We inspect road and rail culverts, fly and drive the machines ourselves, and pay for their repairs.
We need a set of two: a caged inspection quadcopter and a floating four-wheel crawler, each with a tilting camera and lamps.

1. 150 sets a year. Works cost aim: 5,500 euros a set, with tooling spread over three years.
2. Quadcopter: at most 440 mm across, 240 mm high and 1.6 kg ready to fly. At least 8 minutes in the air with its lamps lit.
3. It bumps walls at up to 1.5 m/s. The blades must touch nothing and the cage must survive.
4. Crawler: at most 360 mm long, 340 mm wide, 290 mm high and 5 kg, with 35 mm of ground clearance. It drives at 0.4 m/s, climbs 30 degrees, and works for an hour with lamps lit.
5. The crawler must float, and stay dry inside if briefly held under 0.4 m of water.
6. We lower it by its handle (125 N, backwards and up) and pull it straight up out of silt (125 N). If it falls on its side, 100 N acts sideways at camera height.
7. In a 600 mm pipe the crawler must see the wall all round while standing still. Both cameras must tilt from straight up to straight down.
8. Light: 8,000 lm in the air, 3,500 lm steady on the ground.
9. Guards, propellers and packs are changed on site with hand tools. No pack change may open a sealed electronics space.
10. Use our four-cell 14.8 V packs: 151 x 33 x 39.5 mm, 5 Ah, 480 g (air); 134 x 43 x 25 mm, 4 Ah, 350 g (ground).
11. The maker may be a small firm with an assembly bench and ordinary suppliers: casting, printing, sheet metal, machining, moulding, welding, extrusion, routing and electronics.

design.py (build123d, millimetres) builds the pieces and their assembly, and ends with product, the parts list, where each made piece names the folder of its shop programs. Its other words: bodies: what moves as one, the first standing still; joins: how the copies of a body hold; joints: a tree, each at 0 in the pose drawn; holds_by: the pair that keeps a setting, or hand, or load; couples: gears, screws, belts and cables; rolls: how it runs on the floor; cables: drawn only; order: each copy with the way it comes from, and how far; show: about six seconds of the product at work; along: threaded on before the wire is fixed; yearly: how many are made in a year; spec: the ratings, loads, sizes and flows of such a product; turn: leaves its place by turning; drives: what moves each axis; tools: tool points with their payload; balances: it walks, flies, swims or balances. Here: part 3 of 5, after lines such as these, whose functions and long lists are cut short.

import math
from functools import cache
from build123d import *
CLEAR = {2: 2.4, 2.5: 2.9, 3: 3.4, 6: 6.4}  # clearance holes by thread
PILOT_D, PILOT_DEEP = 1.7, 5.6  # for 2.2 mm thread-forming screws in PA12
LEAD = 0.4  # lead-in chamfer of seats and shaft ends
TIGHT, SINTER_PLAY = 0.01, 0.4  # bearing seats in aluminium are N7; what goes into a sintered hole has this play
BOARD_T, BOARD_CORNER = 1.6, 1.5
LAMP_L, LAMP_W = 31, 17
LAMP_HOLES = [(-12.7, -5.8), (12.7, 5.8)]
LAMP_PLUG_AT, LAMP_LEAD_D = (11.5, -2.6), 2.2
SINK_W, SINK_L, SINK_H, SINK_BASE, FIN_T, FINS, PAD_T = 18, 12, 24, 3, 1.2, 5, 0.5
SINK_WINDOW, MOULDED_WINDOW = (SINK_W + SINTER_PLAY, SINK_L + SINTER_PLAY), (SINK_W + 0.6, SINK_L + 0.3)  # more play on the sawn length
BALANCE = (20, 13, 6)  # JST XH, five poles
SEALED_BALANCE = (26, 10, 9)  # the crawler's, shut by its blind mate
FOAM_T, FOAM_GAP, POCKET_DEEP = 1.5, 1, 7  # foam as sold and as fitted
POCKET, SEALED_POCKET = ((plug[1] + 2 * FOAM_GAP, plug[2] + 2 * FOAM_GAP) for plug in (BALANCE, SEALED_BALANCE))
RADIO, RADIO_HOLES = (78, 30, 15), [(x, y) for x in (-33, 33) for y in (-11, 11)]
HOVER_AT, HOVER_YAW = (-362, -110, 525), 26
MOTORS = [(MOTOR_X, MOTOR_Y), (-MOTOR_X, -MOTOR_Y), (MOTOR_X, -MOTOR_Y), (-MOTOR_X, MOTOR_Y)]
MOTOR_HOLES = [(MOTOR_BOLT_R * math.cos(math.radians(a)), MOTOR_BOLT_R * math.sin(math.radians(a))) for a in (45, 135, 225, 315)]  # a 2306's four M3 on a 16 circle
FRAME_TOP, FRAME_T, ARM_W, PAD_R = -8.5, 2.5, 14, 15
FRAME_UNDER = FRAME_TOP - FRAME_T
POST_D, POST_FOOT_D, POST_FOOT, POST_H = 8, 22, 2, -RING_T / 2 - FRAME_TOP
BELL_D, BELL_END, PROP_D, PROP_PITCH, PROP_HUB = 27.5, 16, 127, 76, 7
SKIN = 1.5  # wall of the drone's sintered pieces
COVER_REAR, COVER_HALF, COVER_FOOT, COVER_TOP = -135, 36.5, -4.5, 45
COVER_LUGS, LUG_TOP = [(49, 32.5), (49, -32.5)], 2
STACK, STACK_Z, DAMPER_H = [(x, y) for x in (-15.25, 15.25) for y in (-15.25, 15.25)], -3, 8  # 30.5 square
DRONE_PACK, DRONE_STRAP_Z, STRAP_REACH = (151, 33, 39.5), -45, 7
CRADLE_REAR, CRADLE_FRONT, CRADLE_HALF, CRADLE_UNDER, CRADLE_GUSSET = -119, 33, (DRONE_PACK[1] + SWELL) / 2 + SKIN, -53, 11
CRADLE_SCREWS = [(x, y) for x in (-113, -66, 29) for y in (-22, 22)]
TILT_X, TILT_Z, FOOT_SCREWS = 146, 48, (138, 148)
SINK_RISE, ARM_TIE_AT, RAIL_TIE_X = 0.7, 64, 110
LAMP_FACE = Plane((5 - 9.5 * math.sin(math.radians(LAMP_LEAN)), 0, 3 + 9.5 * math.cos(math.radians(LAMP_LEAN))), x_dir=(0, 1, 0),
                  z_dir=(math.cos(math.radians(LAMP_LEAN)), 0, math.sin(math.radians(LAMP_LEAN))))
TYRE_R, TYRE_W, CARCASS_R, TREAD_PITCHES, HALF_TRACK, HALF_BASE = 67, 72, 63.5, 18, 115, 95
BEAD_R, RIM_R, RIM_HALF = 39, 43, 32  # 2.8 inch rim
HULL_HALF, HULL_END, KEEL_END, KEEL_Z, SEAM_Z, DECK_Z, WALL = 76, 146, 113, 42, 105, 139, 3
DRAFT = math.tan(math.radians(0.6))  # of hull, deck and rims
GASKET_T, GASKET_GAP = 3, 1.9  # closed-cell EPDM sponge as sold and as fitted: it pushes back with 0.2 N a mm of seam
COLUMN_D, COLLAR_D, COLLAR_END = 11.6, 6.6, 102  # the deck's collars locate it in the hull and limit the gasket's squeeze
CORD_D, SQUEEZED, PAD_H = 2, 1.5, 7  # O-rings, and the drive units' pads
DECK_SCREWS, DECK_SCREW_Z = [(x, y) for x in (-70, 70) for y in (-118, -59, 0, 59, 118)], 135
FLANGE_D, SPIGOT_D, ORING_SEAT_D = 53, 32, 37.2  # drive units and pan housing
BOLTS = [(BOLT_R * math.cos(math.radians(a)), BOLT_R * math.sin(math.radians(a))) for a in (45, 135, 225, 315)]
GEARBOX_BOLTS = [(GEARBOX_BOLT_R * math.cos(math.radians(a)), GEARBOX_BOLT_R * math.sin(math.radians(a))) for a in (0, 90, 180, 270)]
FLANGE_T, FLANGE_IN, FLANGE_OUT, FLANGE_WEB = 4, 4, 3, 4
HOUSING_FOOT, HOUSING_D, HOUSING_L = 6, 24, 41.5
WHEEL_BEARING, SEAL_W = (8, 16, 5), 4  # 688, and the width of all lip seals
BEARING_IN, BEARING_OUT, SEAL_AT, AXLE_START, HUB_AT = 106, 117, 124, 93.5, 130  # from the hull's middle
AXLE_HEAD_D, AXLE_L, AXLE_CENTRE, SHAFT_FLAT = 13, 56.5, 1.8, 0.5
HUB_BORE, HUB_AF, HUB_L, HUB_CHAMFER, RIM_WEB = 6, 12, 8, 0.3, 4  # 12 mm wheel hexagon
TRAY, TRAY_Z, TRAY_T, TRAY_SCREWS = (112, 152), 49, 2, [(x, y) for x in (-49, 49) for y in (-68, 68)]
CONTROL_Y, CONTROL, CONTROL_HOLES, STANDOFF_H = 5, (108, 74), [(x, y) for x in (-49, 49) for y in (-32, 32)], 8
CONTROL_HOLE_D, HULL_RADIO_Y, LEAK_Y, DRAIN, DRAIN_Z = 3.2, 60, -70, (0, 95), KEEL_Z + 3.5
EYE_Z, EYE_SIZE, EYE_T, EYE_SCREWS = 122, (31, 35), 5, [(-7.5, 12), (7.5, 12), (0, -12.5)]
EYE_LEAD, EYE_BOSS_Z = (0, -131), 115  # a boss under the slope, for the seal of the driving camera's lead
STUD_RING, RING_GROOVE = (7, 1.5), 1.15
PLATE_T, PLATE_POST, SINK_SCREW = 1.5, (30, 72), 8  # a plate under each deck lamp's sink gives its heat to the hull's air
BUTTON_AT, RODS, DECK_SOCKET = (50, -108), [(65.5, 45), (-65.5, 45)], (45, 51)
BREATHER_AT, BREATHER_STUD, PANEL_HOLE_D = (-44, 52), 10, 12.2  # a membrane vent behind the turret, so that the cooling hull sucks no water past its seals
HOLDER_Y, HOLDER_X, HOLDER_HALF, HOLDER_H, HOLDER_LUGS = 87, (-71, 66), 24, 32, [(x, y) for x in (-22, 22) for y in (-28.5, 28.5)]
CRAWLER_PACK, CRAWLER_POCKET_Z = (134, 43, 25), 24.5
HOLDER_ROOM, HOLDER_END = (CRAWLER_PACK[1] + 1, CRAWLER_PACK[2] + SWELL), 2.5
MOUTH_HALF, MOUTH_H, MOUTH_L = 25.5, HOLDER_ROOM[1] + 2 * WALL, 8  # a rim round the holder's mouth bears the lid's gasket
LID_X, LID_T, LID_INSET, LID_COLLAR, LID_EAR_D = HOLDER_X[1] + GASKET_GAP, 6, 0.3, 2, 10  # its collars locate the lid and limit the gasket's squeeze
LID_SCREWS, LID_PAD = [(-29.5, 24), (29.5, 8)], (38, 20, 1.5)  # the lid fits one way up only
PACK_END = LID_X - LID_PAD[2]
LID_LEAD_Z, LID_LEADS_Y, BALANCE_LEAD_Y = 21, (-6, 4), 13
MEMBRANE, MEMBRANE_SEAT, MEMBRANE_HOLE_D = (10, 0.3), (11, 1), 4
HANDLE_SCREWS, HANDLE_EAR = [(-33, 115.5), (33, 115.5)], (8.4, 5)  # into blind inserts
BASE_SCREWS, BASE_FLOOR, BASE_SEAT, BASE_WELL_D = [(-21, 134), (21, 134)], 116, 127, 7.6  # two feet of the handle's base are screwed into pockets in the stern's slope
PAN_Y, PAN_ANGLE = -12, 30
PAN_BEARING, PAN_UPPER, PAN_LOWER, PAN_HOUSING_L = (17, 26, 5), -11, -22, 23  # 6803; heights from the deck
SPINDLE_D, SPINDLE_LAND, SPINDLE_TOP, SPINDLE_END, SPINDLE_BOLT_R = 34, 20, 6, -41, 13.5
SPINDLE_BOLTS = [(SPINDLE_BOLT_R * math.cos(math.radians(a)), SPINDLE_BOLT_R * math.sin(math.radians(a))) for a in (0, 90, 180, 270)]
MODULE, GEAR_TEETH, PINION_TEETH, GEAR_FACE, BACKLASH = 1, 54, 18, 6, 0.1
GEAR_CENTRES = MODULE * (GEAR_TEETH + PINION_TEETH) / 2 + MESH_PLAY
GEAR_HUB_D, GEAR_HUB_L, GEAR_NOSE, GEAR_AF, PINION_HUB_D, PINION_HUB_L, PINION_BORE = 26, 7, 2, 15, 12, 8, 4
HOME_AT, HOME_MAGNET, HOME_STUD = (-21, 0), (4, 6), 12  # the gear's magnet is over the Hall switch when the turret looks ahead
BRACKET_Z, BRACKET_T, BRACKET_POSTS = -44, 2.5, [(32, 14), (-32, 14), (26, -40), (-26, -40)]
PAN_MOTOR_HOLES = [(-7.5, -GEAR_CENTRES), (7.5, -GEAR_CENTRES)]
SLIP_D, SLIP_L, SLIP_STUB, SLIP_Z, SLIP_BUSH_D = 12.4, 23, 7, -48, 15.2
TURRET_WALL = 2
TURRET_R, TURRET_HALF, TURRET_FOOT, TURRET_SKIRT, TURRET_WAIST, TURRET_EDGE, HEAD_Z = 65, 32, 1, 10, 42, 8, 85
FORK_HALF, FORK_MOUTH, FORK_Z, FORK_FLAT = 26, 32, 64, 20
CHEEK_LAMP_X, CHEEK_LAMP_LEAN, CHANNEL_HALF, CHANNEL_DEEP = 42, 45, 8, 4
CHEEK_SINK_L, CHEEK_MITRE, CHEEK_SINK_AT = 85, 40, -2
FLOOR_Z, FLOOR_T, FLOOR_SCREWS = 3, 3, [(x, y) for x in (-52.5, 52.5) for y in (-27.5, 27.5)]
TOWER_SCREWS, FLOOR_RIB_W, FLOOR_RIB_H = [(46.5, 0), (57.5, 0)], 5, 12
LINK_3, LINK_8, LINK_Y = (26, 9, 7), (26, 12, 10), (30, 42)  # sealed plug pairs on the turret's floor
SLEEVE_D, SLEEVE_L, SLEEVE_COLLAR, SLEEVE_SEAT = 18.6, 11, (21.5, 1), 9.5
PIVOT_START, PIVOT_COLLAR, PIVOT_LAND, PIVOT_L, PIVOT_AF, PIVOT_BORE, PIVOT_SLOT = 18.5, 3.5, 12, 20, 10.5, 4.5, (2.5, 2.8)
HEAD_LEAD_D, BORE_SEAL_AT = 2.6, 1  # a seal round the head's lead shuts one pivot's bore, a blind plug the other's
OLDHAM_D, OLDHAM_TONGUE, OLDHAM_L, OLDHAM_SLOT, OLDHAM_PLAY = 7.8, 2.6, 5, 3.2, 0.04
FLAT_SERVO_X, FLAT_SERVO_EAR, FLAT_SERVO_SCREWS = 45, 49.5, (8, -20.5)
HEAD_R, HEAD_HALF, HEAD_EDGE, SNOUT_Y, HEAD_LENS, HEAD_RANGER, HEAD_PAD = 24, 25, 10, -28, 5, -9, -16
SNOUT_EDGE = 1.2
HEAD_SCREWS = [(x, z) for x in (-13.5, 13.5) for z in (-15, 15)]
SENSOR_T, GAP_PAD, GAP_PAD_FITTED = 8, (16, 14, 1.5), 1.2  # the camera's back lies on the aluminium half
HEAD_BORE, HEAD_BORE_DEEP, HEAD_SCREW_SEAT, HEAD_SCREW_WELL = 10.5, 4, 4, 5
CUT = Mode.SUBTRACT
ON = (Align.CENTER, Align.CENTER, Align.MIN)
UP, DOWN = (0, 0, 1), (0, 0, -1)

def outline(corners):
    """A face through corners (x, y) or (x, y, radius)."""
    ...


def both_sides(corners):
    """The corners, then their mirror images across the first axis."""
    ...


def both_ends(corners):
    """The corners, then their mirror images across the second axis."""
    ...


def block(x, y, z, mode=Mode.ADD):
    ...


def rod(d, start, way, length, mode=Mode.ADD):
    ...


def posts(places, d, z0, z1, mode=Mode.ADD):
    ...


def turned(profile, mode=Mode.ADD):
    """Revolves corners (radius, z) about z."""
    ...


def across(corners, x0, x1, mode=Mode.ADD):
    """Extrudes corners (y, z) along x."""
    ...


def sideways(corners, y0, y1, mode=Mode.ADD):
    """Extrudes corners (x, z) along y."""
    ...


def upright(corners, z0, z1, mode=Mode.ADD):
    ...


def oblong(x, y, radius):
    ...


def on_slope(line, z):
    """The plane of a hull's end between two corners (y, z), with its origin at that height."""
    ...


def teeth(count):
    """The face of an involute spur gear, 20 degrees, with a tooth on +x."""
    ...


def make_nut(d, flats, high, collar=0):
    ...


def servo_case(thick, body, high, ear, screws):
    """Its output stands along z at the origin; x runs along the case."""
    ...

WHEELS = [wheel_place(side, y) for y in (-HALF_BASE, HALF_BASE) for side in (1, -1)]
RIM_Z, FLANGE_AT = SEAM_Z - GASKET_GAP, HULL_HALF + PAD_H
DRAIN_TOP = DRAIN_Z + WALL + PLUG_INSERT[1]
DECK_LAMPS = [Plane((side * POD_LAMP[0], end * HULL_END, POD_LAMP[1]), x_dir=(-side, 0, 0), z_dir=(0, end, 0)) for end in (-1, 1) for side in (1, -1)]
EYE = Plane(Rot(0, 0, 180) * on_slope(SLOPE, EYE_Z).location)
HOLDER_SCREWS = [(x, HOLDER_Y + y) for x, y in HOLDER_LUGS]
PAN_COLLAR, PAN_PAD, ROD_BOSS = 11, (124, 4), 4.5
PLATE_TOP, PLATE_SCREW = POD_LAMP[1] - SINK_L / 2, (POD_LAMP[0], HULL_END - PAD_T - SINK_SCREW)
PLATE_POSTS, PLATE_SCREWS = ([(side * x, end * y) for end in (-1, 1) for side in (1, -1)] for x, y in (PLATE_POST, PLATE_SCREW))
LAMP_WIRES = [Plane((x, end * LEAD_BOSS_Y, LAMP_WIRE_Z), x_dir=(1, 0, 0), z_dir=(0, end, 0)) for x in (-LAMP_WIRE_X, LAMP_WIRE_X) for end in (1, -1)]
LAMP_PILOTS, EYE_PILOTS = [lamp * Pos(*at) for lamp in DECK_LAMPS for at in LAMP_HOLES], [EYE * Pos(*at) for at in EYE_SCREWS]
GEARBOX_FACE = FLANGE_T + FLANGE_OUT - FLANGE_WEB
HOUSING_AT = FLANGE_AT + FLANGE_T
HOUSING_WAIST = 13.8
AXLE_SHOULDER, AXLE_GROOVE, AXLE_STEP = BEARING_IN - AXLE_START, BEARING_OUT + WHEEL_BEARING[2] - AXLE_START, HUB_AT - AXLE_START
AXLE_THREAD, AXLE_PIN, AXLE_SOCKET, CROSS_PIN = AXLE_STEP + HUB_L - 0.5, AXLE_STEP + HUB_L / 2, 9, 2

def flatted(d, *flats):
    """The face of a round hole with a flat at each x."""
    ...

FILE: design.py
@cache
def make_hex_hub():
    with BuildPart() as hub:
        with BuildSketch():
            RegularPolygon(HUB_AF / 2, 6, major_radius=False)
        extrude(amount=HUB_L)
        with Locations((0, 0, HUB_L), Plane((0, 0, 0), z_dir=DOWN)):
            CounterSinkHole(HUB_BORE / 2, HUB_BORE / 2 + HUB_CHAMFER, HUB_L / 2, 90)
        rod(CROSS_PIN, (0, -HUB_AF / 2, HUB_L / 2), (0, 1, 0), HUB_AF, CUT)
    return hub.part


RIM_SEAT, RIM_CAP_R = HUB_AT + HUB_L - HALF_TRACK, 11


@cache
def make_rim():
    """z = 0 is the tyre's middle."""
    inside, face, bead, socket = BEAD_R - 2, RIM_SEAT + RIM_WEB, RIM_HALF - 2, 7
    web = RIM_SEAT + 1
    with BuildPart() as rim:
        turned([(2.7, RIM_SEAT - socket), (9, RIM_SEAT - socket), (9.2, web), (inside - DRAFT * (web + RIM_HALF), web - 1.5), (inside, -RIM_HALF), (RIM_R, -RIM_HALF), (RIM_R, -bead - 0.2),
                (BEAD_R, -bead), (BEAD_R, bead), (RIM_R, bead + 0.2), (RIM_R, RIM_HALF, 1), (inside, RIM_HALF, 1), (inside - 0.3, web + 1), (RIM_CAP_R + 1.5, face - 0.5),
                (RIM_CAP_R + 1.2, RIM_HALF), (RIM_CAP_R - 1.2, RIM_HALF), (RIM_CAP_R - 1.5, face), (2.7, face)])
        with BuildSketch(Plane.XY.offset(web + 0.5)), PolarLocations((RIM_CAP_R + inside + 1) / 2, 6):
            Rectangle(inside + 1 - RIM_CAP_R, 3.4)
        extrude(amount=bead - web, taper=3)
        with BuildSketch(Plane.XY.offset(RIM_SEAT)):
            RegularPolygon(HUB_AF / 2 + 0.05, 6, major_radius=False, rotation=30)
        extrude(amount=-socket, taper=-0.6, mode=CUT)
    return rim.part


TREAD = [(9, 16, -42, 14, 64.8), (19, 16, 42, 14, 64.8), (4, 6.8, 42, 5, 66.4), (14, 6.8, -42, 5, 66.4)]  # angle, offset, skew, camber and top of each block
TREAD_BLOCK, SHOULDER_LUG, SHOULDER_W = (6, 5.5, 8), [(57, 22), (63.4, 22), (60.5, 30), (54, TYRE_W / 2), (48, TYRE_W / 2), (48, 30)], 13


@cache
def make_tyre():
    bead, wide = RIM_HALF - 2, TYRE_W / 2
    with BuildPart() as pitch:
        for side, lag in ((1, 0), (-1, 180 / TREAD_PITCHES)):
            with Locations([Rot(0, 0, angle + lag) * Pos(top, 0, side * z) * Rot(0, -side * camber, 0) * Rot(side * skew, 0, 0) for angle, z, skew, camber, top in TREAD]):
                Box(*TREAD_BLOCK, align=(Align.MAX, Align.CENTER, Align.CENTER))
            with BuildSketch(Plane.XZ.rotated((0, 0, lag))):
                add(outline([(r, side * z) for r, z in SHOULDER_LUG]))
            extrude(amount=SHOULDER_W / 2, both=True)
    with BuildPart() as tyre:
        turned(both_sides([(BEAD_R, bead), (RIM_R + 0.5, bead), (RIM_R + 1.5, wide - 3), (51, wide - 2, 8), (CARCASS_R - 5, wide - 7, 9), (CARCASS_R - 0.5, 11, 50), (CARCASS_R, 1.3), (TYRE_R, 1)]))
        with PolarLocations(0, TREAD_PITCHES):
            add(pitch.part.solids())
        turned(both_sides([(BEAD_R - 1, bead - 4), (RIM_R + 1, bead - 4), (49, wide - 5.5), (CARCASS_R - 8, wide - 10), (CARCASS_R - 4, 11)]), CUT)
    return tyre.part


# ---- Crawler: pan axis, z up from the deck; the turret and the deck hide it ----
PAN_WAIST = 23


@cache
def make_pan_housing():
    r, body, seat, upper_end = FLANGE_D / 2, SPIGOT_D / 2, (PAN_BEARING[1] - TIGHT) / 2, PAN_LOWER + PAN_BEARING[2]
    with BuildPart() as housing:
        turned([(seat + LEAD, 0), (r - LEAD, 0), (r, -LEAD), (r, LEAD - FLANGE_T), (r - LEAD, -FLANGE_T), (body, -FLANGE_T), (body, LEAD - PAN_HOUSING_L), (body - LEAD, -PAN_HOUSING_L),
                (seat + LEAD, -PAN_HOUSING_L), (seat, LEAD - PAN_HOUSING_L), (seat, upper_end), (PAN_WAIST / 2, upper_end), (PAN_WAIST / 2, PAN_UPPER), (seat, PAN_UPPER), (seat, -LEAD)])
        posts(BOLTS, CLEAR[3], -FLANGE_T, 0, CUT)
    return housing.part


SEAT_PLAY, GEAR_PLAY, FLATS_PLAY = 0.02, 0.04, 0.06  # the spindle slides by hand into its bearings, and into the gear's bore and flats
SPINDLE_BORE, SPINDLE_THROAT, SPINDLE_BORE_END, SPINDLE_AF = 13, SLIP_STUB + 0.1, SLIP_Z + SLIP_L + 0.5, GEAR_AF - FLATS_PLAY
GEAR_Z = PAN_LOWER - GEAR_NOSE - GEAR_FACE
PAN_CLIP_Z, PAN_GROOVE, FLATS_TOP = GEAR_Z - GEAR_HUB_L, (16.2, 1.1), PAN_LOWER + 0.2  # DIN 471 for 17 mm


@cache
def make_spindle():
    """Two flats take the gear's torque; the bearings lie between its shoulder and the gear, under which a circlip keeps the turret in."""
    r, land, seat, end, shoulder = SPINDLE_D / 2, SPINDLE_LAND / 2, (PAN_BEARING[0] - SEAT_PLAY) / 2, (PAN_BEARING[0] - GEAR_PLAY) / 2, PAN_UPPER + PAN_BEARING[2]
    with BuildPart() as spindle:
        turned([(SPINDLE_THROAT / 2, SPINDLE_TOP), (r - LEAD, SPINDLE_TOP), (r, SPINDLE_TOP - LEAD), (r, 1 + LEAD), (r - LEAD, 1), (land, 1), (land, shoulder + 1.8), (land - 0.5, shoulder), (seat, shoulder),
                (seat, PAN_LOWER), (end, PAN_LOWER - LEAD), (end, PAN_CLIP_Z), (PAN_GROOVE[0] / 2, PAN_CLIP_Z), (PAN_GROOVE[0] / 2, PAN_CLIP_Z - PAN_GROOVE[1]), (end, PAN_CLIP_Z - PAN_GROOVE[1]),
                (end, SPINDLE_END + LEAD), (end - LEAD, SPINDLE_END), (SPINDLE_BORE / 2, SPINDLE_END), (SPINDLE_BORE / 2, SPINDLE_BORE_END), (SPINDLE_THROAT / 2, SPINDLE_BORE_END)])
        for side in (1, -1):
            block((side * SPINDLE_AF / 2, side * land), (-land, land), (SPINDLE_END, FLATS_TOP), CUT)
        posts(SPINDLE_BOLTS, 3, 1, SPINDLE_TOP, CUT)
    return spindle.part


@cache
def make_lead_bush():
    with BuildPart() as bush:
        turned([(2.9, -23.5), (3.5, -23.5), (3.5, 0), (4.7, 0), (4.7, 1.5, 0.5), (2.9, 1.5, 0.5)])
    return bush.part


def gear_bore():
    return flatted(PAN_BEARING[0], GEAR_AF / 2, -GEAR_AF / 2)


MAGNET_SEAT = HOME_MAGNET[0] - 0.1


@cache
def make_pan_gear():
    """z = 0 is the underside of the teeth."""
    with BuildPart() as gear:
        extrude(teeth(GEAR_TEETH), GEAR_FACE, dir=UP)
        turned([(0, -GEAR_HUB_L), (GEAR_HUB_D / 2 - LEAD, -GEAR_HUB_L), (GEAR_HUB_D / 2, LEAD - GEAR_HUB_L), (GEAR_HUB_D / 2, 0), (0, 0)])
        posts([(0, 0)], SPINDLE_LAND, GEAR_FACE, GEAR_FACE + GEAR_NOSE)
        with Locations((0, 0, GEAR_FACE + GEAR_NOSE)):
            CounterSinkHole(GEAR_AF / 2 - 0.25, PAN_BEARING[0] / 2 + LEAD, GEAR_FACE + GEAR_NOSE + GEAR_HUB_L, 90)
        extrude(gear_bore(), GEAR_FACE + GEAR_NOSE + GEAR_HUB_L, both=True, mode=CUT)
        posts([HOME_AT], MAGNET_SEAT, 0, GEAR_FACE, CUT)
    return gear.part


@cache
def make_home_switch():
    """z = 0 is its collar's face."""
    with BuildPart() as switch:
        with Locations((0, 0, -3)):
            add(make_nut(5, 10, 3))
        turned([(0, -6), (2, -6), (3, -3), (3, HOME_STUD - LEAD), (3 - LEAD, HOME_STUD), (0, HOME_STUD)])
    return switch.part


@cache
def make_pan_pinion():
    with BuildPart() as pinion:
        extrude(teeth(PINION_TEETH), GEAR_FACE, dir=UP)
        turned([(0, -PINION_HUB_L), (PINION_HUB_D / 2 - LEAD, -PINION_HUB_L), (PINION_HUB_D / 2, LEAD - PINION_HUB_L), (PINION_HUB_D / 2, 0), (0, 0)])
        with Locations(Plane((0, 0, -PINION_HUB_L), z_dir=DOWN)):
            CounterSinkHole(PINION_BORE / 2, PINION_BORE / 2 + LEAD, GEAR_FACE + PINION_HUB_L, 90)
        rod(3, (0, 0, -PINION_HUB_L / 2), (0, -1, 0), PINION_HUB_D / 2, CUT)
    return pinion.part


BRACKET_EDGE = [(38, 20, 6), (-38, 20, 6), (-31.5, -49, 6), (31.5, -49, 6)]


@cache
def make_pan_bracket():
    with BuildPart() as bracket:
        upright(BRACKET_EDGE, 0, BRACKET_T)
        posts([(0, 0)], SLIP_BUSH_D, 0, BRACKET_T, CUT)
        posts([(0, -GEAR_CENTRES)], 7.2, 0, BRACKET_T, CUT)
        posts([HOME_AT], CLEAR[6], 0, BRACKET_T, CUT)
        posts(BRACKET_POSTS, CLEAR[3], 0, BRACKET_T, CUT)
        posts(PAN_MOTOR_HOLES, CLEAR[2.5], 0, BRACKET_T, CUT)
    return bracket.part


@cache
def make_slip_ring():
    """It has no flange, so that it comes out through the bearings with the turret."""
    with BuildPart() as case:
        turned([(0, 0), (SLIP_D / 2 - LEAD, 0), (SLIP_D / 2, LEAD), (SLIP_D / 2, SLIP_L), (SLIP_STUB / 2 + 0.05, SLIP_L), (SLIP_STUB / 2 + 0.05, 4), (0, 4)])
    return case.part


@cache
def make_slip_bush():
    """Keeps the slip ring's case from turning, and lets it find its centre."""
    r, bore = SLIP_BUSH_D / 2, SLIP_D / 2 - 0.2
    with BuildPart() as bush:
        turned([(bore, -1.5), (r + 2, -1.5), (r + 2, 0), (r, 0), (r, BRACKET_T), (bore + LEAD, BRACKET_T), (bore, BRACKET_T - LEAD)])
    return bush.part


@cache
def make_slip_rotor():
    with BuildPart() as rotor:
        posts([(0, 0)], SLIP_STUB, 4.1, SLIP_L + 7)
    return rotor.part


# ---- Crawler: turret and head ----
def cheek_lamp(side):
    lean = math.radians(CHEEK_LAMP_LEAN)
    out = Vector(0, -math.cos(lean), math.sin(lean))
    return Plane(Vector(side * CHEEK_LAMP_X, 0, HEAD_Z) + out * (TURRET_HALF + 0.5), x_dir=(0, -math.sin(lean), -math.cos(lean)), z_dir=out)


CHEEK_LAMPS = [cheek_lamp(side) for side in (1, -1)]
CHEEK_SINK = Pos(CHEEK_SINK_AT, 0, -PAD_T) * Rot(0, -CHEEK_MITRE, 0)  # from its lamp's face
CHEEK_WIRE_Z = HEAD_Z - 2


def turret_form(inset):
    """The turret's outside, or with its wall as inset the room within."""
    r, half, foot, top = TURRET_R - inset, TURRET_HALF - inset, TURRET_FOOT - bool(inset), HEAD_Z + TURRET_HALF - inset
    slope = (TURRET_WAIST - TURRET_SKIRT) / (TURRET_R - TURRET_HALF)
    waist = TURRET_WAIST - 0.44 * inset
    with BuildPart() as form:
        posts([(0, 0)], 2 * r, foot, top + 1)
        across(both_ends([(r + 3, foot), (r + 3, waist - slope * (r + 3 - half)), (half, waist, 16 + inset), (half, top, half - 0.01)]), -r - 1, r + 1, Mode.INTERSECT)
        fillet([edge for edge in form.edges() if edge.center().Z > foot + 1 and abs(math.hypot(*tuple(edge @ 0.3)[:2]) - r) < 0.01 and edge.geom_type != GeomType.LINE or
                edge.geom_type == GeomType.LINE and abs(abs(edge.center().Y) - half) < 0.01 and abs(edge.center().X) > r / 2], TURRET_EDGE - inset)
    return form.part


def fork(grown):
    """The gap between the cheeks, which widens toward both faces."""
    with BuildPart() as gap:
        for y, half in ((-TURRET_R, FORK_MOUTH), (-TURRET_HALF - 1, FORK_MOUTH), (-FORK_FLAT, FORK_HALF), (FORK_FLAT, FORK_HALF), (TURRET_HALF + 1, FORK_MOUTH), (TURRET_R, FORK_MOUTH)):
            with BuildSketch(Plane.XZ.offset(y)):
                with BuildLine():
                    bed = CenterArc((0, FORK_Z), half + grown, 180, 180)
                    Polyline(bed @ 1, (half + grown, 130), (-half - grown, 130), bed @ 0)
                make_face()
        loft(ruled=True)
    return gap.part


def channel(grown):
    """The trough down the front of the skirt, which clears the view to the bow."""
    skirt = Rot(0, 0, 180) * on_slope([(TURRET_R, TURRET_SKIRT), (TURRET_HALF, TURRET_WAIST)], TURRET_SKIRT).location
    with BuildPart() as trough:
        for along, deep in ((-3, CHANNEL_DEEP / 2), (54, CHANNEL_DEEP)):
            half, floor = CHANNEL_HALF + 0.4 * grown, -deep - grown
            with BuildSketch(Plane(skirt * Pos(0, along) * Rot(90, 0, 0))):
                add(outline(both_ends([(half, floor), (half + 12, floor + 9)])))
        loft(ruled=True)
    return trough.part


@cache
def make_turret():
    """A hood that sheds rain and splashes; it drains round its floor."""
    pivots = [Plane((side * FORK_HALF, 0, HEAD_Z), z_dir=(side, 0, 0)) for side in (1, -1)]
    lamp_screws = [lamp * Pos(*at) for lamp in CHEEK_LAMPS for at in LAMP_HOLES]
    outside, inside, gap, saddle = turret_form(0), turret_form(TURRET_WALL), fork(0), fork(TURRET_WALL + 0.3)
    with BuildPart() as room:
        add(inside)
        add([saddle, channel(TURRET_WALL)], mode=CUT)
        with Locations(pivots):
            Cylinder(SLEEVE_D / 2 + 2.7, SLEEVE_L, align=ON, mode=CUT)
        with Locations(lamp_screws):
            Cylinder(3, 14, mode=CUT)
        posts(FLOOR_SCREWS, 9.5, FLOOR_Z + FLOOR_T, FLOOR_Z + FLOOR_T + 9, CUT)
    with BuildPart() as turret:
        add(outside)
        with Locations(CHEEK_LAMPS):
            Box(LAMP_L + 1, LAMP_W + 1, 8, align=(Align.CENTER, Align.CENTER, Align.MAX))
        add([gap, channel(0), room.part], mode=CUT)
        with Locations(pivots):
            Cylinder((SLEEVE_COLLAR[0] + SINTER_PLAY) / 2, SLEEVE_COLLAR[1], align=ON, mode=CUT)
            Cylinder((SLEEVE_D + SINTER_PLAY) / 2, SLEEVE_L, align=ON, mode=CUT)
        with Locations(CHEEK_LAMPS):
            Box(*SINK_WINDOW, 2 * PAD_T, mode=CUT)
            with Locations(CHEEK_SINK):
                Box(SINK_WINDOW[1], SINK_WINDOW[1], 30, mode=CUT)
        with Locations(lamp_screws):
            Cylinder(PILOT_D / 2, 2 * PILOT_DEEP, mode=CUT)
        with Locations([Plane((side * CHEEK_LAMP_X, -TURRET_HALF, CHEEK_WIRE_Z), z_dir=(0, 1, -1)) for side in (1, -1)]):
            Cylinder(1.8, 11, mode=CUT)  # lamp leads, potted
        posts(FLOOR_SCREWS, 4, FLOOR_Z + FLOOR_T, FLOOR_Z + FLOOR_T + 6, CUT)
    return turret.part


@cache
def make_turret_floor():
    top = FLOOR_Z + FLOOR_T
    with BuildPart() as floor:
        posts([(0, 0)], 2 * (TURRET_R - TURRET_WALL - 0.3), FLOOR_Z, top)
        posts([(0, 0)], SPINDLE_D + 10, top, top + FLOOR_RIB_H)
        for x, y in FLOOR_SCREWS:
            hub, end = SPINDLE_D / 2 + 3, math.hypot(x, y) - 6
            with BuildSketch(Plane.XZ.rotated((0, 0, math.degrees(math.atan2(y, x))))):
                add(outline([(hub, top), (end, top), (end, top + 2), (hub, top + FLOOR_RIB_H)]))
            extrude(amount=FLOOR_RIB_W / 2, both=True)
        posts([(0, 0)], SPINDLE_D + 1, SPINDLE_TOP + 3, top + FLOOR_RIB_H, CUT)
        posts([(0, 0)], SPINDLE_D + SINTER_PLAY, FLOOR_Z, SPINDLE_TOP, CUT)
        posts([(0, 0)], 10, FLOOR_Z, SPINDLE_TOP + 3, CUT)
        posts([*SPINDLE_BOLTS, *FLOOR_SCREWS], CLEAR[3], FLOOR_Z, SPINDLE_TOP + 3, CUT)
        posts(TOWER_SCREWS, CLEAR[2], FLOOR_Z, top, CUT)
    return floor.part


@cache
def make_servo_tower():
    foot, x = FLOOR_Z + FLOOR_T, FLAT_SERVO_EAR
    with BuildPart() as tower:
        sideways([(x - 6, foot), (x + 11, foot), (x + 11, foot + 9), (x + 6, HEAD_Z - 26), (x + 6, HEAD_Z + 11), (x, HEAD_Z + 11), (x, foot + 15), (x - 6, foot + 9)], -7, 7)
        block((x + 2, x + 12), (-5, 5), (foot + 9, HEAD_Z - 28), CUT)
        block((x, x + 7), (-4.2, 4.2), (HEAD_Z - 18.2, HEAD_Z + 5.7), CUT)
        with Locations([Plane((x, 0, HEAD_Z + z), z_dir=(1, 0, 0)) for z in FLAT_SERVO_SCREWS]):
            Cylinder(PILOT_D / 2, 7, align=ON, mode=CUT)
        posts(TOWER_SCREWS, PILOT_D, foot, foot + 7.3, CUT)
    return tower.part


PIVOT_COLLAR_D = 13


@cache
def make_pivot_sleeve():
    """Holds a lip seal and a bearing 688; both sleeves are bonded into the cheeks on one mandrel."""
    collar, r, seat, lip = SLEEVE_COLLAR[0] / 2, SLEEVE_D / 2, (WHEEL_BEARING[1] - TIGHT) / 2, HOUSING_WAIST / 2
    with BuildPart() as sleeve:
        turned([(seat + LEAD, 0), (collar, 0), (collar, SLEEVE_COLLAR[1]), (r, SLEEVE_COLLAR[1]), (r, SLEEVE_L - LEAD), (r - LEAD, SLEEVE_L), (lip, SLEEVE_L), (lip, SLEEVE_SEAT),
                (seat, SLEEVE_SEAT), (seat, LEAD)])
    return sleeve.part


@cache
def make_tilt_pivot():
    """Along z, outward; the lead runs through one, and the coupling's tongue lies in the other's slot."""
    collar, bore = PIVOT_COLLAR_D / 2, PIVOT_BORE / 2
    with BuildPart() as pivot:
        turned([(bore + LEAD, 0), (collar - LEAD, 0), (collar, LEAD), (collar, PIVOT_COLLAR), (5, PIVOT_COLLAR), (5, PIVOT_LAND - 1.5), (4.6, PIVOT_LAND), (4, PIVOT_LAND),
                (4, PIVOT_L - LEAD), (4 - LEAD, PIVOT_L), (bore, PIVOT_L), (bore, LEAD)])
        for side in (1, -1):
            block((-collar, collar), (side * PIVOT_AF / 2, side * collar), (0, PIVOT_COLLAR), CUT)
        block((-PIVOT_SLOT[0] / 2, PIVOT_SLOT[0] / 2), (-5, 5), (PIVOT_L - PIVOT_SLOT[1], PIVOT_L), CUT)
    return pivot.part


@cache
def make_tilt_coupling():
    """An Oldham disc: it slides level in the pivot and upright on the horn, so the servo may stand 1 mm off the axis. z = 0 is the pivot's end."""
    r, slot = OLDHAM_D / 2, PIVOT_SLOT[0] / 2
    with BuildPart() as disc:
        posts([(0, 0)], OLDHAM_D, -OLDHAM_TONGUE, OLDHAM_L)
        chamfer(disc.edges().filter_by(GeomType.CIRCLE), LEAD)
        for side in (1, -1):
            block((side * (slot - OLDHAM_PLAY / 2), side * r), (-r, r), (-OLDHAM_TONGUE, 0), CUT)
        block((-r, r), (-slot, slot), (OLDHAM_L - OLDHAM_SLOT, OLDHAM_L), CUT)
    return disc.part


@cache
def make_flat_servo():
    return servo_case(8, (-18, 5.5), 17, FLAT_SERVO_EAR - FLAT_SERVO_X, FLAT_SERVO_SCREWS)


@cache
def make_flat_servo_output():
    """The horn's tapered ends find the coupling's slot."""
    with BuildPart() as output:
        posts([(0, 0)], 5, -4.9, 0.7)
        upright(both_sides(both_ends([(5.7, 0.2), (3.6, (PIVOT_SLOT[0] - OLDHAM_PLAY) / 2)])), 0.7, 4)
    return output.part


@cache
def head_drum():
    """x is the tilt axis."""
    with BuildPart() as drum:
        rod(2 * HEAD_R, (-HEAD_HALF, 0, 0), (1, 0, 0), 2 * HEAD_HALF)
        fillet(drum.edges().filter_by(GeomType.CIRCLE), HEAD_EDGE)
    return drum.part


@cache
def make_head_front():
    drum = head_drum()
    with BuildPart() as room:
        rod(2 * HEAD_R - 4, (2 - HEAD_HALF, 0, 0), (1, 0, 0), 2 * HEAD_HALF - 4)
        fillet(room.edges().filter_by(GeomType.CIRCLE), HEAD_EDGE - 2)
        block((-30, 30), (HEAD_PAD, -30), (-30, 30), CUT)
        with Locations([Plane((x, 0, z), z_dir=(0, 1, 0)) for x, z in HEAD_SCREWS]):
            Cylinder(3.8, 50, mode=CUT)
        with Locations([Plane((side * (PIVOT_START - 2), 0, 0), z_dir=(side, 0, 0)) for side in (1, -1)]):
            Cylinder(9, 10, align=ON, mode=CUT)
    with BuildPart() as front:
        add(drum)
        for y, grow in ((HEAD_PAD + 2, 4), (SNOUT_Y, 0)):
            with BuildSketch(Plane.XZ.offset(-y)):
                add(outline([(-6.5 - grow, -15 - grow / 3, 3), (6.5 + grow, -15 - grow / 3, 3), (9.5 + grow, 13.5 + grow / 3, 7.5), (-9.5 - grow, 13.5 + grow / 3, 7.5)]))
        loft()
        fillet(front.edges().group_by(Axis.Y)[0], SNOUT_EDGE)
        block((-30, 30), (0, 30), (-30, 30), CUT)
        add(room.part, mode=CUT)
        rod(10 + SINTER_PLAY, (-HEAD_HALF, 0, 0), (1, 0, 0), 2 * HEAD_HALF, CUT)
        with Locations([(side * (PIVOT_START + PIVOT_COLLAR / 2), 0, 0) for side in (1, -1)]):
            Box(PIVOT_COLLAR + SINTER_PLAY, PIVOT_AF, PIVOT_COLLAR_D + SINTER_PLAY, mode=CUT)
        rod(10 + SINTER_PLAY, (0, HEAD_PAD, HEAD_LENS), (0, -1, 0), 20, CUT)
        rod(7 + SINTER_PLAY, (0, HEAD_PAD, HEAD_RANGER), (0, -1, 0), 20, CUT)
        with Locations([Plane((x, 0, z), z_dir=(0, -1, 0)) for x, z in HEAD_SCREWS]):
            Cylinder(PILOT_D / 2, 6.5, align=ON, mode=CUT)
    return front.part


HEAD_BOSS = HEAD_PAD + SENSOR_T + GAP_PAD_FITTED
HEAD_POCKETS = [((GAP_PAD[0] / 2 + 0.5, PIVOT_START + PIVOT_COLLAR + 0.2), 10.5, PIVOT_AF / 2), ((GAP_PAD[0] / 2 + 0.5, PIVOT_START), 10.5, 17)]  # along the axis, half width, depth
POCKET_R = 3.2


@cache
def make_head_rear():
    """Of aluminium, it is the camera's heat sink; z is the tilt axis, and x looks back."""
    screws = [Plane((HEAD_SCREW_SEAT, z, x), z_dir=(1, 0, 0)) for x, z in HEAD_SCREWS]
    bore, floor = HEAD_BORE / 2, HEAD_HALF - HEAD_BORE_DEEP
    with BuildPart() as rear:
        turned(both_sides([(0, floor), (bore, floor), (bore, HEAD_HALF), (HEAD_R, HEAD_HALF, HEAD_EDGE)]))
        block((-30, 0), (-30, 30), (-30, 30), CUT)
        block((HEAD_BOSS, 0), (HEAD_LENS - GAP_PAD[1] / 2, HEAD_LENS + GAP_PAD[1] / 2), (-GAP_PAD[0] / 2, GAP_PAD[0] / 2))
        for (near, far), half, deep in HEAD_POCKETS:
            for side in (1, -1):
                across(oblong((-half, half), (side * near, side * far), POCKET_R), 0, deep, CUT)
        with Locations(screws):
            Cylinder(CLEAR[2] / 2, 2 * HEAD_SCREW_SEAT, mode=CUT)
            Cylinder(HEAD_SCREW_WELL / 2, HEAD_R, align=ON, mode=CUT)
    return rear.part


@cache
def make_head_cap():
    drum = head_drum()
    with BuildPart() as cap:
        upright(oblong((-10, 10), (1, 17), 2), 18, HEAD_R + 1.5)
        upright(oblong((-13, 13), (0.5, 18), 2), HEAD_R + 1.5, HEAD_R + 4)
        add(drum, mode=CUT)
    return cap.part


@cache
def make_head_sensor(wide, high, lens):
    """Along z from its seat."""
    reach = HEAD_PAD - SNOUT_Y
    with BuildPart() as sensor:
        block((-wide / 2, wide / 2), (-high / 2, high / 2), (-SENSOR_T, 0))
        turned([(0, 0), (lens / 2, 0), (lens / 2, reach - 1), (lens / 2 - 1, reach - 1), (lens / 5, reach + 0.3, lens / 3), (0, reach + 0.3)])
    return sensor.part


# ---- Where every copy stands ----
# Screws in metal threads, and all set screws in metal, take thread locker
PLACES, PLACE_OF, JOINS = {}, {}, []
BODIES = {"hull": []}

def fit(piece, body, places, to=None, by=None):
    """Lists copies of a piece on a body, with their join if they have one, and gives their names."""
    names = []
    for place in places if isinstance(places, list) else [places]:
        PLACES.setdefault(piece, []).append(Location(place))
        names.append(f"{piece}-{len(PLACES[piece])}")
        PLACE_OF[names[-1]] = Location(place)
    BODIES.setdefault(body, []).extend(names)
    JOINS.extend([name, host, by] for name, host in zip(names, (to or []) * (len(names) if to and len(to) == 1 else 1)))
    return names


def facing(frame, point, way, x=None):
    return frame * Location(Plane(point, x_dir=x, z_dir=way))


def spots(frame, places, z, way=UP):
    return [facing(frame, (x, y, z), way) for x, y in places]


def point(frame, at=(0, 0, 0)):
    return [round(v, 3) for v in (frame * Pos(*at)).position]


def heading(frame, way=UP):
    return [round(v, 5) for v in (frame * Pos(*way)).position - Location(frame).position]


def put(names, way=UP, travel=30, frame=None, **more):
    """Steps that bring each copy along a way: the frame's, or else the copy's own."""
    steps = {}
    for name in names:
        steps.setdefault(tuple(heading(frame or PLACE_OF[name], way)), []).append(name)
    return [{"put": some, "from": list(side), "travel": travel, **more} for side, some in steps.items()]


def first(names):
    return [{"put": names}]


def aside(name, steps, frame, way=UP, travel=60):
    """Builds a group aside, and brings it in."""
    return [{"group": name, "steps": steps}, *put([f"@{name}"], way, travel, frame)]


def bearing(size, fixed, turning, place, seat, shaft=None, held="press"):
    return fit(f"Bearing {size} outer ring", fixed, place, seat, held) + fit(f"Bearing {size} inner ring", turning, place, shaft, "press")


def lamp(body, face, wall=None, bracket=None, sink=("Lamp sink", Pos(0, 0, -PAD_T))):
    """A lamp board with its plug, pad, sink and screws, and the steps that fit them; on the crawler the board is potted and the sink sealed into a wall, on the drone the sink goes with the board."""
    top = Location(face) * Pos(0, 0, BOARD_T)
    bare = fit("Lamp board", body, face)
    plug = fit("Lamp plug", body, top * Pos(*LAMP_PLUG_AT), bare, "solder")
    steps = first(bare) + put(plug, travel=10)
    if wall:
        potting = fit("Lamp potting", body, face, bare, "glue")  # it fills the mated plug too, and bonds to the lead's polyurethane jacket
        JOINS.append([*potting, *plug, "glue"])
        steps.append({"put": potting, "in_place": "poured"})
        bar = fit(sink[0], body, Location(face) * sink[1], wall, "glue")
        steps = put(bar, travel=95) + put(fit("Thermal pad", body, Location(face) * Pos(0, 0, -PAD_T), bar, "glue"), travel=10) + aside(bare[0].lower(), steps, top, travel=12)
    else:
        seat = bracket * Location(LAMP_FACE) * Pos(0, SINK_RISE, -PAD_T)
        pad = fit("Thermal pad", body, seat, bare, "glue")
        steps = aside(bare[0].lower(), steps + put(pad, DOWN, 10) + put(fit("Raked sink", body, seat, pad, "glue"), DOWN, 10), bracket, (1, 0, 0), 40)
    return steps + put(fit("Tapping screw 6.5", body, spots(top, LAMP_HOLES, 0)), travel=12)


def parked_plug(body, pocket, host, size=BALANCE, plug="Balance plug", foam="Pocket liner"):
    """A balance plug in its foam-lined pocket; x runs out of the pocket's mouth."""
    liner = fit(foam, body, pocket * Pos(-POCKET_DEEP / 2, 0), host, "glue")
    return put(liner, (1, 0, 0), 12) + put(fit(plug, body, pocket * Pos(size[0] / 2 - POCKET_DEEP, 0), liner, "press"), (1, 0, 0), 15)


GROUND = Location()
DECK = Pos(0, 0, DECK_Z)
PAN = Pos(0, PAN_Y, DECK_Z)
TURRET = PAN * Rot(0, 0, PAN_ANGLE)
HEAD = TURRET * Pos(0, 0, HEAD_Z)
DRONE = Pos(*HOVER_AT) * Rot(0, 0, HOVER_YAW)
CAMERA = DRONE * Pos(TILT_X, 0, TILT_Z)

# Crawler: hull, drive units and wheels
hull = fit("Hull", "hull", GROUND)
hull_steps = first(hull)
hull_steps += put(fit("Insert M3x5", "hull", spots(GROUND, DECK_SCREWS, COLLAR_END), hull, "press"))
hull_steps += put(fit("Insert M3x4", "hull", spots(GROUND, TRAY_SCREWS, TRAY_Z), hull, "press"), travel=70)
hull_steps += put(fit("Insert M6 short", "hull", spots(GROUND, [DRAIN], DRAIN_TOP), hull, "press"), travel=70)
hull_steps += put(fit("Stud O-ring", "hull", spots(GROUND, [DRAIN], DRAIN_Z + RING_GROOVE / 2, DOWN))) + put(fit("Test plug", "hull", spots(GROUND, [DRAIN], DRAIN_Z, DOWN)))
hull_steps += put(fit("Leak probe", "hull", Pos(0, LEAK_Y, KEEL_Z + WALL) * Rot(0, 0, 90), hull, "glue"), travel=70)
wheel_steps = []
for k, axis in enumerate(WHEELS, 1):
    wheel, out = f"wheel {k}", lambda z, axis=axis: axis * Pos(0, 0, z)
    face = FLANGE_AT + GEARBOX_FACE
    motor = fit("Wheel motor", "hull", out(face)) + fit("Wheel motor shaft", wheel, out(face))
    flange, housing, axle = fit("Motor flange", "hull", out(FLANGE_AT)), fit("Bearing housing", "hull", out(HOUSING_AT)), fit("Axle", wheel, out(AXLE_START))
    hub, rim = fit("Hex hub", wheel, out(HUB_AT) * Rot(0, 0, 90)), fit("Rim", wheel, out(HALF_TRACK))
    # The inboard bearing is pressed onto the bare axle, and goes into the housing under a sleeve on its outer ring.
    # The outboard one is pressed by both rings at once, with the axle's head and the housing's foot on a stepped anvil.
    axle_steps = first(axle) + put(bearing(688, "hull", wheel, out(BEARING_IN), housing, axle), travel=50)
    bearings = first(housing) + aside(f"axle {k}", axle_steps, axis, DOWN, 70) + put(bearing(688, "hull", wheel, out(BEARING_OUT), housing, axle), travel=40)
    bearings += put(fit("Circlip", wheel, out(AXLE_START + AXLE_GROOVE), axle, "snap"), travel=35)
    bearings += put(fit("Axle seal", "hull", out(SEAL_AT), housing, "press"), travel=35) + put(hub)
    bearings += put(fit("Cross pin", wheel, facing(axis, (-5, 0, AXLE_START + AXLE_PIN), (1, 0, 0)), axle, "press"), travel=15)
    unit = first(motor) + put(flange) + put(fit("Sunk screw M3x8", "hull", spots(axis, GEARBOX_BOLTS, face + FLANGE_WEB)))
    unit += put(fit("O-ring", "hull", out(HOUSING_AT + SQUEEZED / 2)), travel=75) + aside(f"housing {k}", bearings, axis, travel=75)
    unit += put(fit("O-ring", "hull", out(FLANGE_AT - SQUEEZED / 2)), DOWN, 75)
    hull_steps += put(fit("Insert M3x5", "hull", spots(axis, BOLTS, FLANGE_AT), hull, "press")) + aside(f"drive unit {k}", unit, axis, travel=80)
    hull_steps += put(fit("Cap screw M3x16", "hull", spots(axis, BOLTS, HOUSING_AT + HOUSING_FOOT)), travel=70)
    wheel_steps += aside(f"tyre and rim {k}", first(rim) + put(fit("Tyre", wheel, out(HALF_TRACK), rim, "glue"), travel=75), axis, travel=75)
    wheel_steps += put(fit("Washer M5", wheel, out(HUB_AT + HUB_L + RIM_WEB))) + put(fit("Lock nut M5", wheel, out(HUB_AT + HUB_L + RIM_WEB + 1)))

CONTROL_AT, HULL_RADIO = Pos(0, CONTROL_Y, TRAY_Z + STANDOFF_H), Pos(0, HULL_RADIO_Y, TRAY_Z + TRAY_T)
tray = fit("Tray", "hull", Pos(0, 0, TRAY_Z))
tray_steps = first(tray) + put(fit("Standoff", "hull", spots(CONTROL_AT, CONTROL_HOLES, -STANDOFF_H), tray, "press"), DOWN)
tray_steps += put(fit("Radio", "hull", HULL_RADIO)) + put(fit("Pan screw M2x6", "hull", spots(HULL_RADIO, RADIO_HOLES, -TRAY_T, DOWN)))
tray_steps += put(fit("Control board", "hull", CONTROL_AT)) + put(fit("Button screw M3x6", "hull", spots(CONTROL_AT, CONTROL_HOLES, BOARD_T)))
hull_steps += aside("tray", tray_steps, GROUND, travel=70) + put(fit("Button screw M3x6", "hull", spots(GROUND, TRAY_SCREWS, TRAY_Z + TRAY_T)), travel=70)
hull_steps += put(fit("Gasket", "hull", Pos(0, 0, (RIM_Z + SEAM_Z - GASKET_T) / 2), hull, "glue"))  # of self-adhesive sheet; half of its squeeze lies in each rim

# Crawler: turret and head
turret = fit("Turret", "turret", TURRET)
turret_steps = first(turret) + put(fit("Insert M3x5", "turret", spots(TURRET, FLOOR_SCREWS, FLOOR_Z + FLOOR_T, DOWN), turret, "press"))
pivots = []
for k, side in enumerate((1, -1), 1):
    axis = facing(HEAD, (0, 0, 0), (side, 0, 0), UP)
    pivot, sleeve = fit("Tilt pivot", "head", axis * Pos(0, 0, PIVOT_START)), fit("Pivot sleeve", "turret", axis * Pos(0, 0, FORK_HALF), turret, "glue")
    sleeve_steps = first(sleeve) + put(bearing(688, "turret", "head", axis * Pos(0, 0, PIVOT_START + PIVOT_LAND), sleeve, pivot), DOWN)
    turret_steps.append({"group": f"sleeve {k}", "steps": sleeve_steps + put(fit("Pivot seal", "turret", facing(axis, (0, 0, FORK_HALF + SEAL_W), DOWN), sleeve, "press"))})
    bore_steps = first(pivot) + put(fit("Blind seal" if side > 0 else "Head lead seal", "head", axis * Pos(0, 0, PIVOT_START + BORE_SEAL_AT), pivot, "press"), DOWN, 10)
    if side > 0:  # greased into the pivot's slot, the coupling passes through the bearing with it
        bore_steps += put(fit("Tilt coupling", "head", axis * Pos(0, 0, PIVOT_START + PIVOT_L)), travel=10)
    turret_steps.append({"group": f"pivot {k}", "steps": bore_steps})
    for names, inward in (([f"@sleeve {k}"], 14), ([f"@pivot {k}"], 22)):
        turret_steps.append({"put": names, "path": [[inward * v for v in heading(axis, DOWN)], [0, 0, 60]]})
    pivots += pivot
front = fit("Head front", "head", HEAD)
JOINS += [[pivot, *front, "glue"] for pivot in pivots]  # the head's seam and its pivots are bedded in sealant, which a blade parts
front_steps = first(front) + put(fit("Head camera", "head", facing(HEAD, (0, HEAD_PAD, HEAD_LENS), (0, -1, 0), (1, 0, 0)), front, "glue"), DOWN)
front_steps += put(fit("Rangefinder", "head", facing(HEAD, (0, HEAD_PAD, HEAD_RANGER), (0, -1, 0), (1, 0, 0)), front, "glue"), DOWN)
rear = fit("Head rear", "head", facing(HEAD, (0, 0, 0), (1, 0, 0), (0, 1, 0)), front, "glue")
rear_steps = first(rear) + put(fit("Head cap", "head", HEAD, rear, "glue")) + put(fit("Gap pad", "head", facing(HEAD, (0, HEAD_BOSS, HEAD_LENS), (0, -1, 0), (1, 0, 0)), rear, "glue"))
turret_steps += aside("head front", front_steps, HEAD, (0, -1, 0)) + aside("head rear", rear_steps, HEAD, (0, 1, 0))
turret_steps += put(fit("Tapping screw 9.5", "head", [facing(HEAD, (x, HEAD_SCREW_SEAT, z), (0, 1, 0)) for x, z in HEAD_SCREWS]), travel=45)
for face in CHEEK_LAMPS:
    turret_steps += lamp("turret", TURRET * Location(face), turret, sink=("Cheek sink", CHEEK_SINK))
FLAT_SERVO = facing(HEAD, (FLAT_SERVO_X, 0, 0), (-1, 0, 0), UP)
spindle, floor = fit("Spindle", "turret", TURRET), fit("Turret floor", "turret", TURRET)
floor_steps = first(floor) + put(spindle, DOWN) + put(fit("Button screw M3x8", "turret", spots(TURRET, SPINDLE_BOLTS, SPINDLE_TOP + 3)))
floor_steps += put(fit("Lead bush", "turret", TURRET * Pos(0, 0, SPINDLE_TOP), spindle, "glue"))
slip_ring = fit("Slip ring", "hull", PAN * Pos(0, 0, SLIP_Z))
floor_steps += put(slip_ring + fit("Slip ring rotor", "turret", PAN * Pos(0, 0, SLIP_Z), spindle, "glue"), DOWN, 40)  # its potted rotor stops the spindle's bore against water
floor_steps += put(fit("Servo tower", "turret", TURRET)) + put(fit("Tapping screw 9.5", "turret", spots(TURRET, TOWER_SCREWS, FLOOR_Z, DOWN)))
floor_steps += put(fit("Flat servo", "turret", FLAT_SERVO) + fit("Flat servo output", "head", FLAT_SERVO))
floor_steps += put(fit("Tapping screw 6.5", "turret", spots(FLAT_SERVO, [(z, 0) for z in FLAT_SERVO_SCREWS], FLAT_SERVO_X - FLAT_SERVO_EAR + 1.5)))
for piece, rows in (("Three-pole link", (-LINK_Y[0], -LINK_Y[1], LINK_Y[1])), ("Eight-pole link", LINK_Y[:1])):  # head and lamps are plugged while the floor is 50 below the shell
    floor_steps += put(fit(piece, "turret", [TURRET * Pos(0, y, FLOOR_Z + FLOOR_T) for y in rows], floor, "glue"))
turret_steps += aside("turret floor", floor_steps, TURRET, DOWN, 110) + put(fit("Button screw M3x8", "turret", spots(TURRET, FLOOR_SCREWS, FLOOR_Z, DOWN)))

# Crawler: deck and pan drive
deck = fit("Deck", "hull", GROUND)
BRACKET = PAN * Pos(0, 0, BRACKET_Z)
PINION = PAN * Pos(0, -GEAR_CENTRES, GEAR_Z)
PAN_MOTOR = BRACKET * Pos(0, -GEAR_CENTRES) * Rot(0, 0, -90)
HOLDER = Pos(0, HOLDER_Y, DECK_Z)
deck_steps = first(deck) + put(fit("Insert M3x5", "hull", spots(PAN, BOLTS, -FLANGE_T) + spots(BRACKET, BRACKET_POSTS, BRACKET_T, DOWN), deck, "press"))
deck_steps += put(fit("Insert M3x5", "hull", spots(DECK, HOLDER_SCREWS + HANDLE_SCREWS, 0) + spots(GROUND, BASE_SCREWS, BASE_FLOOR), deck, "press"))
deck_steps += put(fit("Stud O-ring", "hull", spots(DECK, RODS, -RING_GROOVE / 2))) + put(fit("Thin nut M6", "hull", [facing(DECK, (*at, -ROD_BOSS), DOWN, (0, 1, 0)) for at in RODS]), travel=50)
deck_steps += put(fit("Rod antenna", "hull", spots(DECK, RODS, 0)))
pan_housing = fit("Pan housing", "hull", PAN)
housing_steps = first(pan_housing) + put(bearing(6803, "hull", "turret", PAN * Pos(0, 0, PAN_UPPER), pan_housing))
housing_steps += put(bearing(6803, "hull", "turret", PAN * Pos(0, 0, PAN_LOWER), pan_housing), DOWN)
housing_steps += put(fit("Pan seal", "hull", PAN * Pos(0, 0, -SEAL_W), pan_housing, "press")) + put(fit("O-ring", "hull", PAN * Pos(0, 0, -FLANGE_T - SQUEEZED / 2)), DOWN)
deck_steps += aside("pan housing", housing_steps, PAN) + put(fit("Button screw M3x10", "hull", spots(PAN, BOLTS, 0)))
deck_steps += put(fit("Power button", "hull", spots(DECK, [BUTTON_AT], 0))) + put(fit("Button nut", "hull", spots(DECK, [BUTTON_AT], -WALL, DOWN)), travel=50)
deck_steps += put(fit("Breather", "hull", DECK * Pos(*BREATHER_AT))) + put(fit("Breather nut", "hull", spots(DECK, [BREATHER_AT], -WALL, DOWN)), travel=50)
for face in DECK_LAMPS:
    deck_steps += lamp("hull", face, deck)
deck_steps += put(fit("Lead seal", "hull", [lead * Pos(0, 0, 1) for lead in LAMP_WIRES] + [Pos(*EYE_LEAD, EYE_BOSS_Z + 1)], deck, "press"), travel=15)
plates = [Rot(0, 0, turn) * face for turn in (0, 180) for face in (Pos(0, 0, PLATE_TOP - PLATE_T), Pos(0, 0, PLATE_TOP) * Rot(0, 180, 0))]
deck_steps += put(fit("Heat plate", "hull", plates), DOWN, frame=DECK)  # on thermal paste
deck_steps += put(fit("Button screw M3x8", "hull", spots(GROUND, PLATE_SCREWS, PLATE_TOP - PLATE_T, DOWN)) + fit("Tapping screw 6.5", "hull", spots(GROUND, PLATE_POSTS, PLATE_TOP - PLATE_T, DOWN)))
eye_pod = fit("Eye pod", "hull", EYE)
eye_steps = first(eye_pod) + put(fit("Eye camera", "hull", EYE, eye_pod, "glue"), DOWN)
deck_steps += aside("eye", eye_steps, Location(EYE))
deck_steps += put(fit("Tapping screw 9.5", "hull", spots(Location(EYE), EYE_SCREWS, EYE_T - 0.5)))
DECK_PLUG = Pos(*DECK_SOCKET, DECK_Z)
deck_socket = fit("Power socket", "hull", DECK_PLUG)
deck_steps += put(fit("Socket O-ring", "hull", DECK_PLUG * Pos(0, 0, -RING_GROOVE / 2))) + put(deck_socket) + put(fit("Socket nut", "hull", spots(DECK, [DECK_SOCKET], -ROD_BOSS, DOWN)), travel=50)
pan_gear = fit("Pan gear", "turret", TURRET * Pos(0, 0, GEAR_Z))
gear_steps = first(pan_gear) + put(fit("Home magnet", "turret", TURRET * Pos(*HOME_AT, GEAR_Z), pan_gear, "press"))
deck_steps += aside("turret", turret_steps, PAN) + aside("pan gear", gear_steps, PAN, DOWN)
deck_steps += put(fit("Pan circlip", "turret", facing(TURRET, (0, 0, PAN_CLIP_Z), DOWN, (1, 0, 0)), spindle, "snap"))
pan_bracket = fit("Pan bracket", "hull", BRACKET)
bracket_steps = first(pan_bracket) + put(fit("Pan motor", "hull", PAN_MOTOR) + fit("Pan motor shaft", "pinion", PAN_MOTOR), DOWN)
bracket_steps += put(fit("Pan screw M2.5x6", "hull", spots(BRACKET, PAN_MOTOR_HOLES, BRACKET_T))) + put(fit("Pan pinion", "pinion", PINION))
bracket_steps += put(fit("Set screw M3x4", "pinion", facing(PINION, (0, SHAFT_FLAT - PINION_BORE / 2 - 4, -PINION_HUB_L / 2), (0, -1, 0))))
slip_bush = fit("Slip ring bush", "hull", BRACKET, pan_bracket, "glue")
JOINS.append([*slip_ring, *slip_bush, "press"])
bracket_steps += put(slip_bush, DOWN) + put(fit("Home switch", "hull", BRACKET * Pos(*HOME_AT)), DOWN) + put(fit("Thin nut M6", "hull", BRACKET * Pos(*HOME_AT, BRACKET_T)))
deck_steps += aside("pan drive", bracket_steps, PAN, DOWN) + put(fit("Button screw M3x8", "hull", spots(BRACKET, BRACKET_POSTS, 0, DOWN)))
# Every lead from the deck has a service loop, and is plugged while the deck is held 100 above the hull.
crawler_steps = hull_steps + aside("deck", deck_steps, GROUND, travel=100) + put(fit("Washer M3", "hull", spots(GROUND, DECK_SCREWS, DECK_SCREW_Z)))
crawler_steps += put(fit("Cap screw M3x40", "hull", spots(GROUND, DECK_SCREWS, DECK_SCREW_Z + 0.5)), travel=50)
crawler_steps += put(fit("Handle", "hull", GROUND)) + put(fit("Button screw M3x10", "hull", spots(DECK, HANDLE_SCREWS, HANDLE_EAR[1])), travel=40)
crawler_steps += put(fit("Washer M3", "hull", spots(GROUND, BASE_SCREWS, BASE_SEAT))) + put(fit("Button screw M3x16", "hull", spots(GROUND, BASE_SCREWS, BASE_SEAT + 0.5)))
holder = fit("Battery holder", "hull", HOLDER)
holder_pad = fit("Holder pad", "hull", facing(HOLDER, (0, 0, WALL + HOLDER_ROOM[1]), DOWN, (1, 0, 0)), holder, "glue")
LID = HOLDER * Location(Plane.YZ.offset(LID_X))
holder_steps = first(holder) + put(fit("Insert M3x5", "hull", spots(LID, LID_SCREWS, -GASKET_GAP - LID_COLLAR), holder, "press")) + put(holder_pad, (1, 0, 0), 120)
holder_steps += put(fit("Holder vent", "hull", facing(HOLDER, (HOLDER_X[0] + MEMBRANE_SEAT[1], 0, HOLDER_H / 2), (-1, 0, 0)), holder, "glue"), travel=10)
crawler_steps += aside("battery holder", holder_steps, HOLDER) + put(fit("Button screw M3x8", "hull", spots(DECK, HOLDER_SCREWS, 3)), travel=40) + wheel_steps
# The lid slides down the pack's leads before their plugs are put on, and its tape takes hold as it pushes the pack home. Its two screws are undone to change the pack.
battery_lid = fit("Battery lid", "hull", HOLDER)
lid_seals = fit("Pack lead seal", "hull", spots(LID, [(y, LID_LEAD_Z) for y in LID_LEADS_Y], LEAD), battery_lid, "press")
lid_seals += fit("Balance lead seal", "hull", LID * Pos(BALANCE_LEAD_Y, LID_LEAD_Z, LEAD), battery_lid, "press")
lid_pad = fit("Lid pad", "hull", LID * Pos(0, 0, -LID_PAD[2]), battery_lid, "glue")
lid_gasket = fit("Lid gasket", "hull", LID * Pos(0, 0, -(GASKET_T + GASKET_GAP) / 2), battery_lid, "glue")  # half of its squeeze lies in the lid, half in the rim
battery_lid_steps = first(battery_lid) + put(lid_seals, travel=10) + put(lid_gasket, DOWN, 10) + put(lid_pad, DOWN, 10)
crawler_steps += put(fit("Crawler battery", "hull", HOLDER * Pos(PACK_END - CRAWLER_PACK[0] / 2, 0, WALL), lid_pad, "glue"), (1, 0, 0), 140)
crawler_steps += aside("battery lid", battery_lid_steps, HOLDER, (1, 0, 0))
crawler_steps += put(fit("Washer M3", "hull", spots(LID, LID_SCREWS, LID_T))) + put(fit("Button screw M3x16", "hull", spots(LID, LID_SCREWS, LID_T + 0.5)))
CRAWLER_POCKET = HOLDER * Pos(HOLDER_X[1] - MOUTH_L, MOUTH_HALF + SEALED_POCKET[1] / 2, CRAWLER_POCKET_Z) * Rot(90, 0, 0)
crawler_steps += parked_plug("hull", CRAWLER_POCKET, holder, SEALED_BALANCE, "Sealed balance plug", "Holder pocket liner")
crawler_steps += put(fit("Power plug", "hull", DECK_PLUG, deck_socket, "snap"))

# Drone: frame, motors and body
frame_plate = fit("Frame plate", "drone", DRONE * Pos(0, 0, FRAME_UNDER))
drone_steps = first(frame_plate)
propeller_steps = []
for k, (x, y) in enumerate(MOTORS, 1):
    axis, rotor = DRONE * Pos(x, y), f"rotor {k}"
    post = fit("Guard post", "drone", axis * Pos(0, 0, FRAME_TOP))
    drone_steps += put(fit("Motor stator", "drone", axis * Pos(0, 0, FRAME_UNDER)) + fit("Motor bell", rotor, axis * Pos(0, 0, FRAME_UNDER)), DOWN)
    drone_steps += put(post) + put(fit("Button screw M3x8", "drone", spots(axis, MOTOR_HOLES, FRAME_TOP + POST_FOOT)))
    arm = DRONE * Rot(0, 0, math.degrees(math.atan2(y, x)))
    drone_steps.append({"put": fit("Arm tie", "drone", facing(arm, (ARM_TIE_AT, 0, 0), (1, 0, 0), (0, 1, 0)), frame_plate, "tie"), "in_place": "tied"})
    propeller_steps += put(fit("Propeller CCW" if x * y > 0 else "Propeller CW", rotor, axis * Pos(0, 0, FRAME_UNDER - BELL_END - PROP_HUB / 2)), DOWN)
    propeller_steps += put(fit("Lock nut M5", rotor, facing(axis, (0, 0, FRAME_UNDER - BELL_END - PROP_HUB), DOWN)))
cradle, body_tray, shelf, cover = (fit(piece, "drone", DRONE) for piece in ("Cradle", "Body tray", "Shelf", "Cover"))
PACK_MIDDLE = CRADLE_UNDER + SKIN + DRONE_PACK[2] / 2
cradle_pads = fit("Cradle pad", "drone", [facing(DRONE, (CRADLE_REAR + 7.5, side * (CRADLE_HALF - SKIN), PACK_MIDDLE), (0, -side, 0), (1, 0, 0)) for side in (1, -1)], cradle, "glue")
drone_steps += aside("cradle", first(cradle) + put(cradle_pads, travel=10) + put(fit("Insert M3x5", "drone", spots(DRONE, CRADLE_SCREWS, FRAME_UNDER), cradle, "press")), DRONE, DOWN)
drone_steps += put(body_tray) + put(fit("Insert M3x4", "drone", spots(DRONE, STACK, STACK_Z), body_tray, "press") + fit("Insert M2x3", "drone", spots(DRONE, COVER_LUGS, COVER_FOOT), body_tray, "press"))
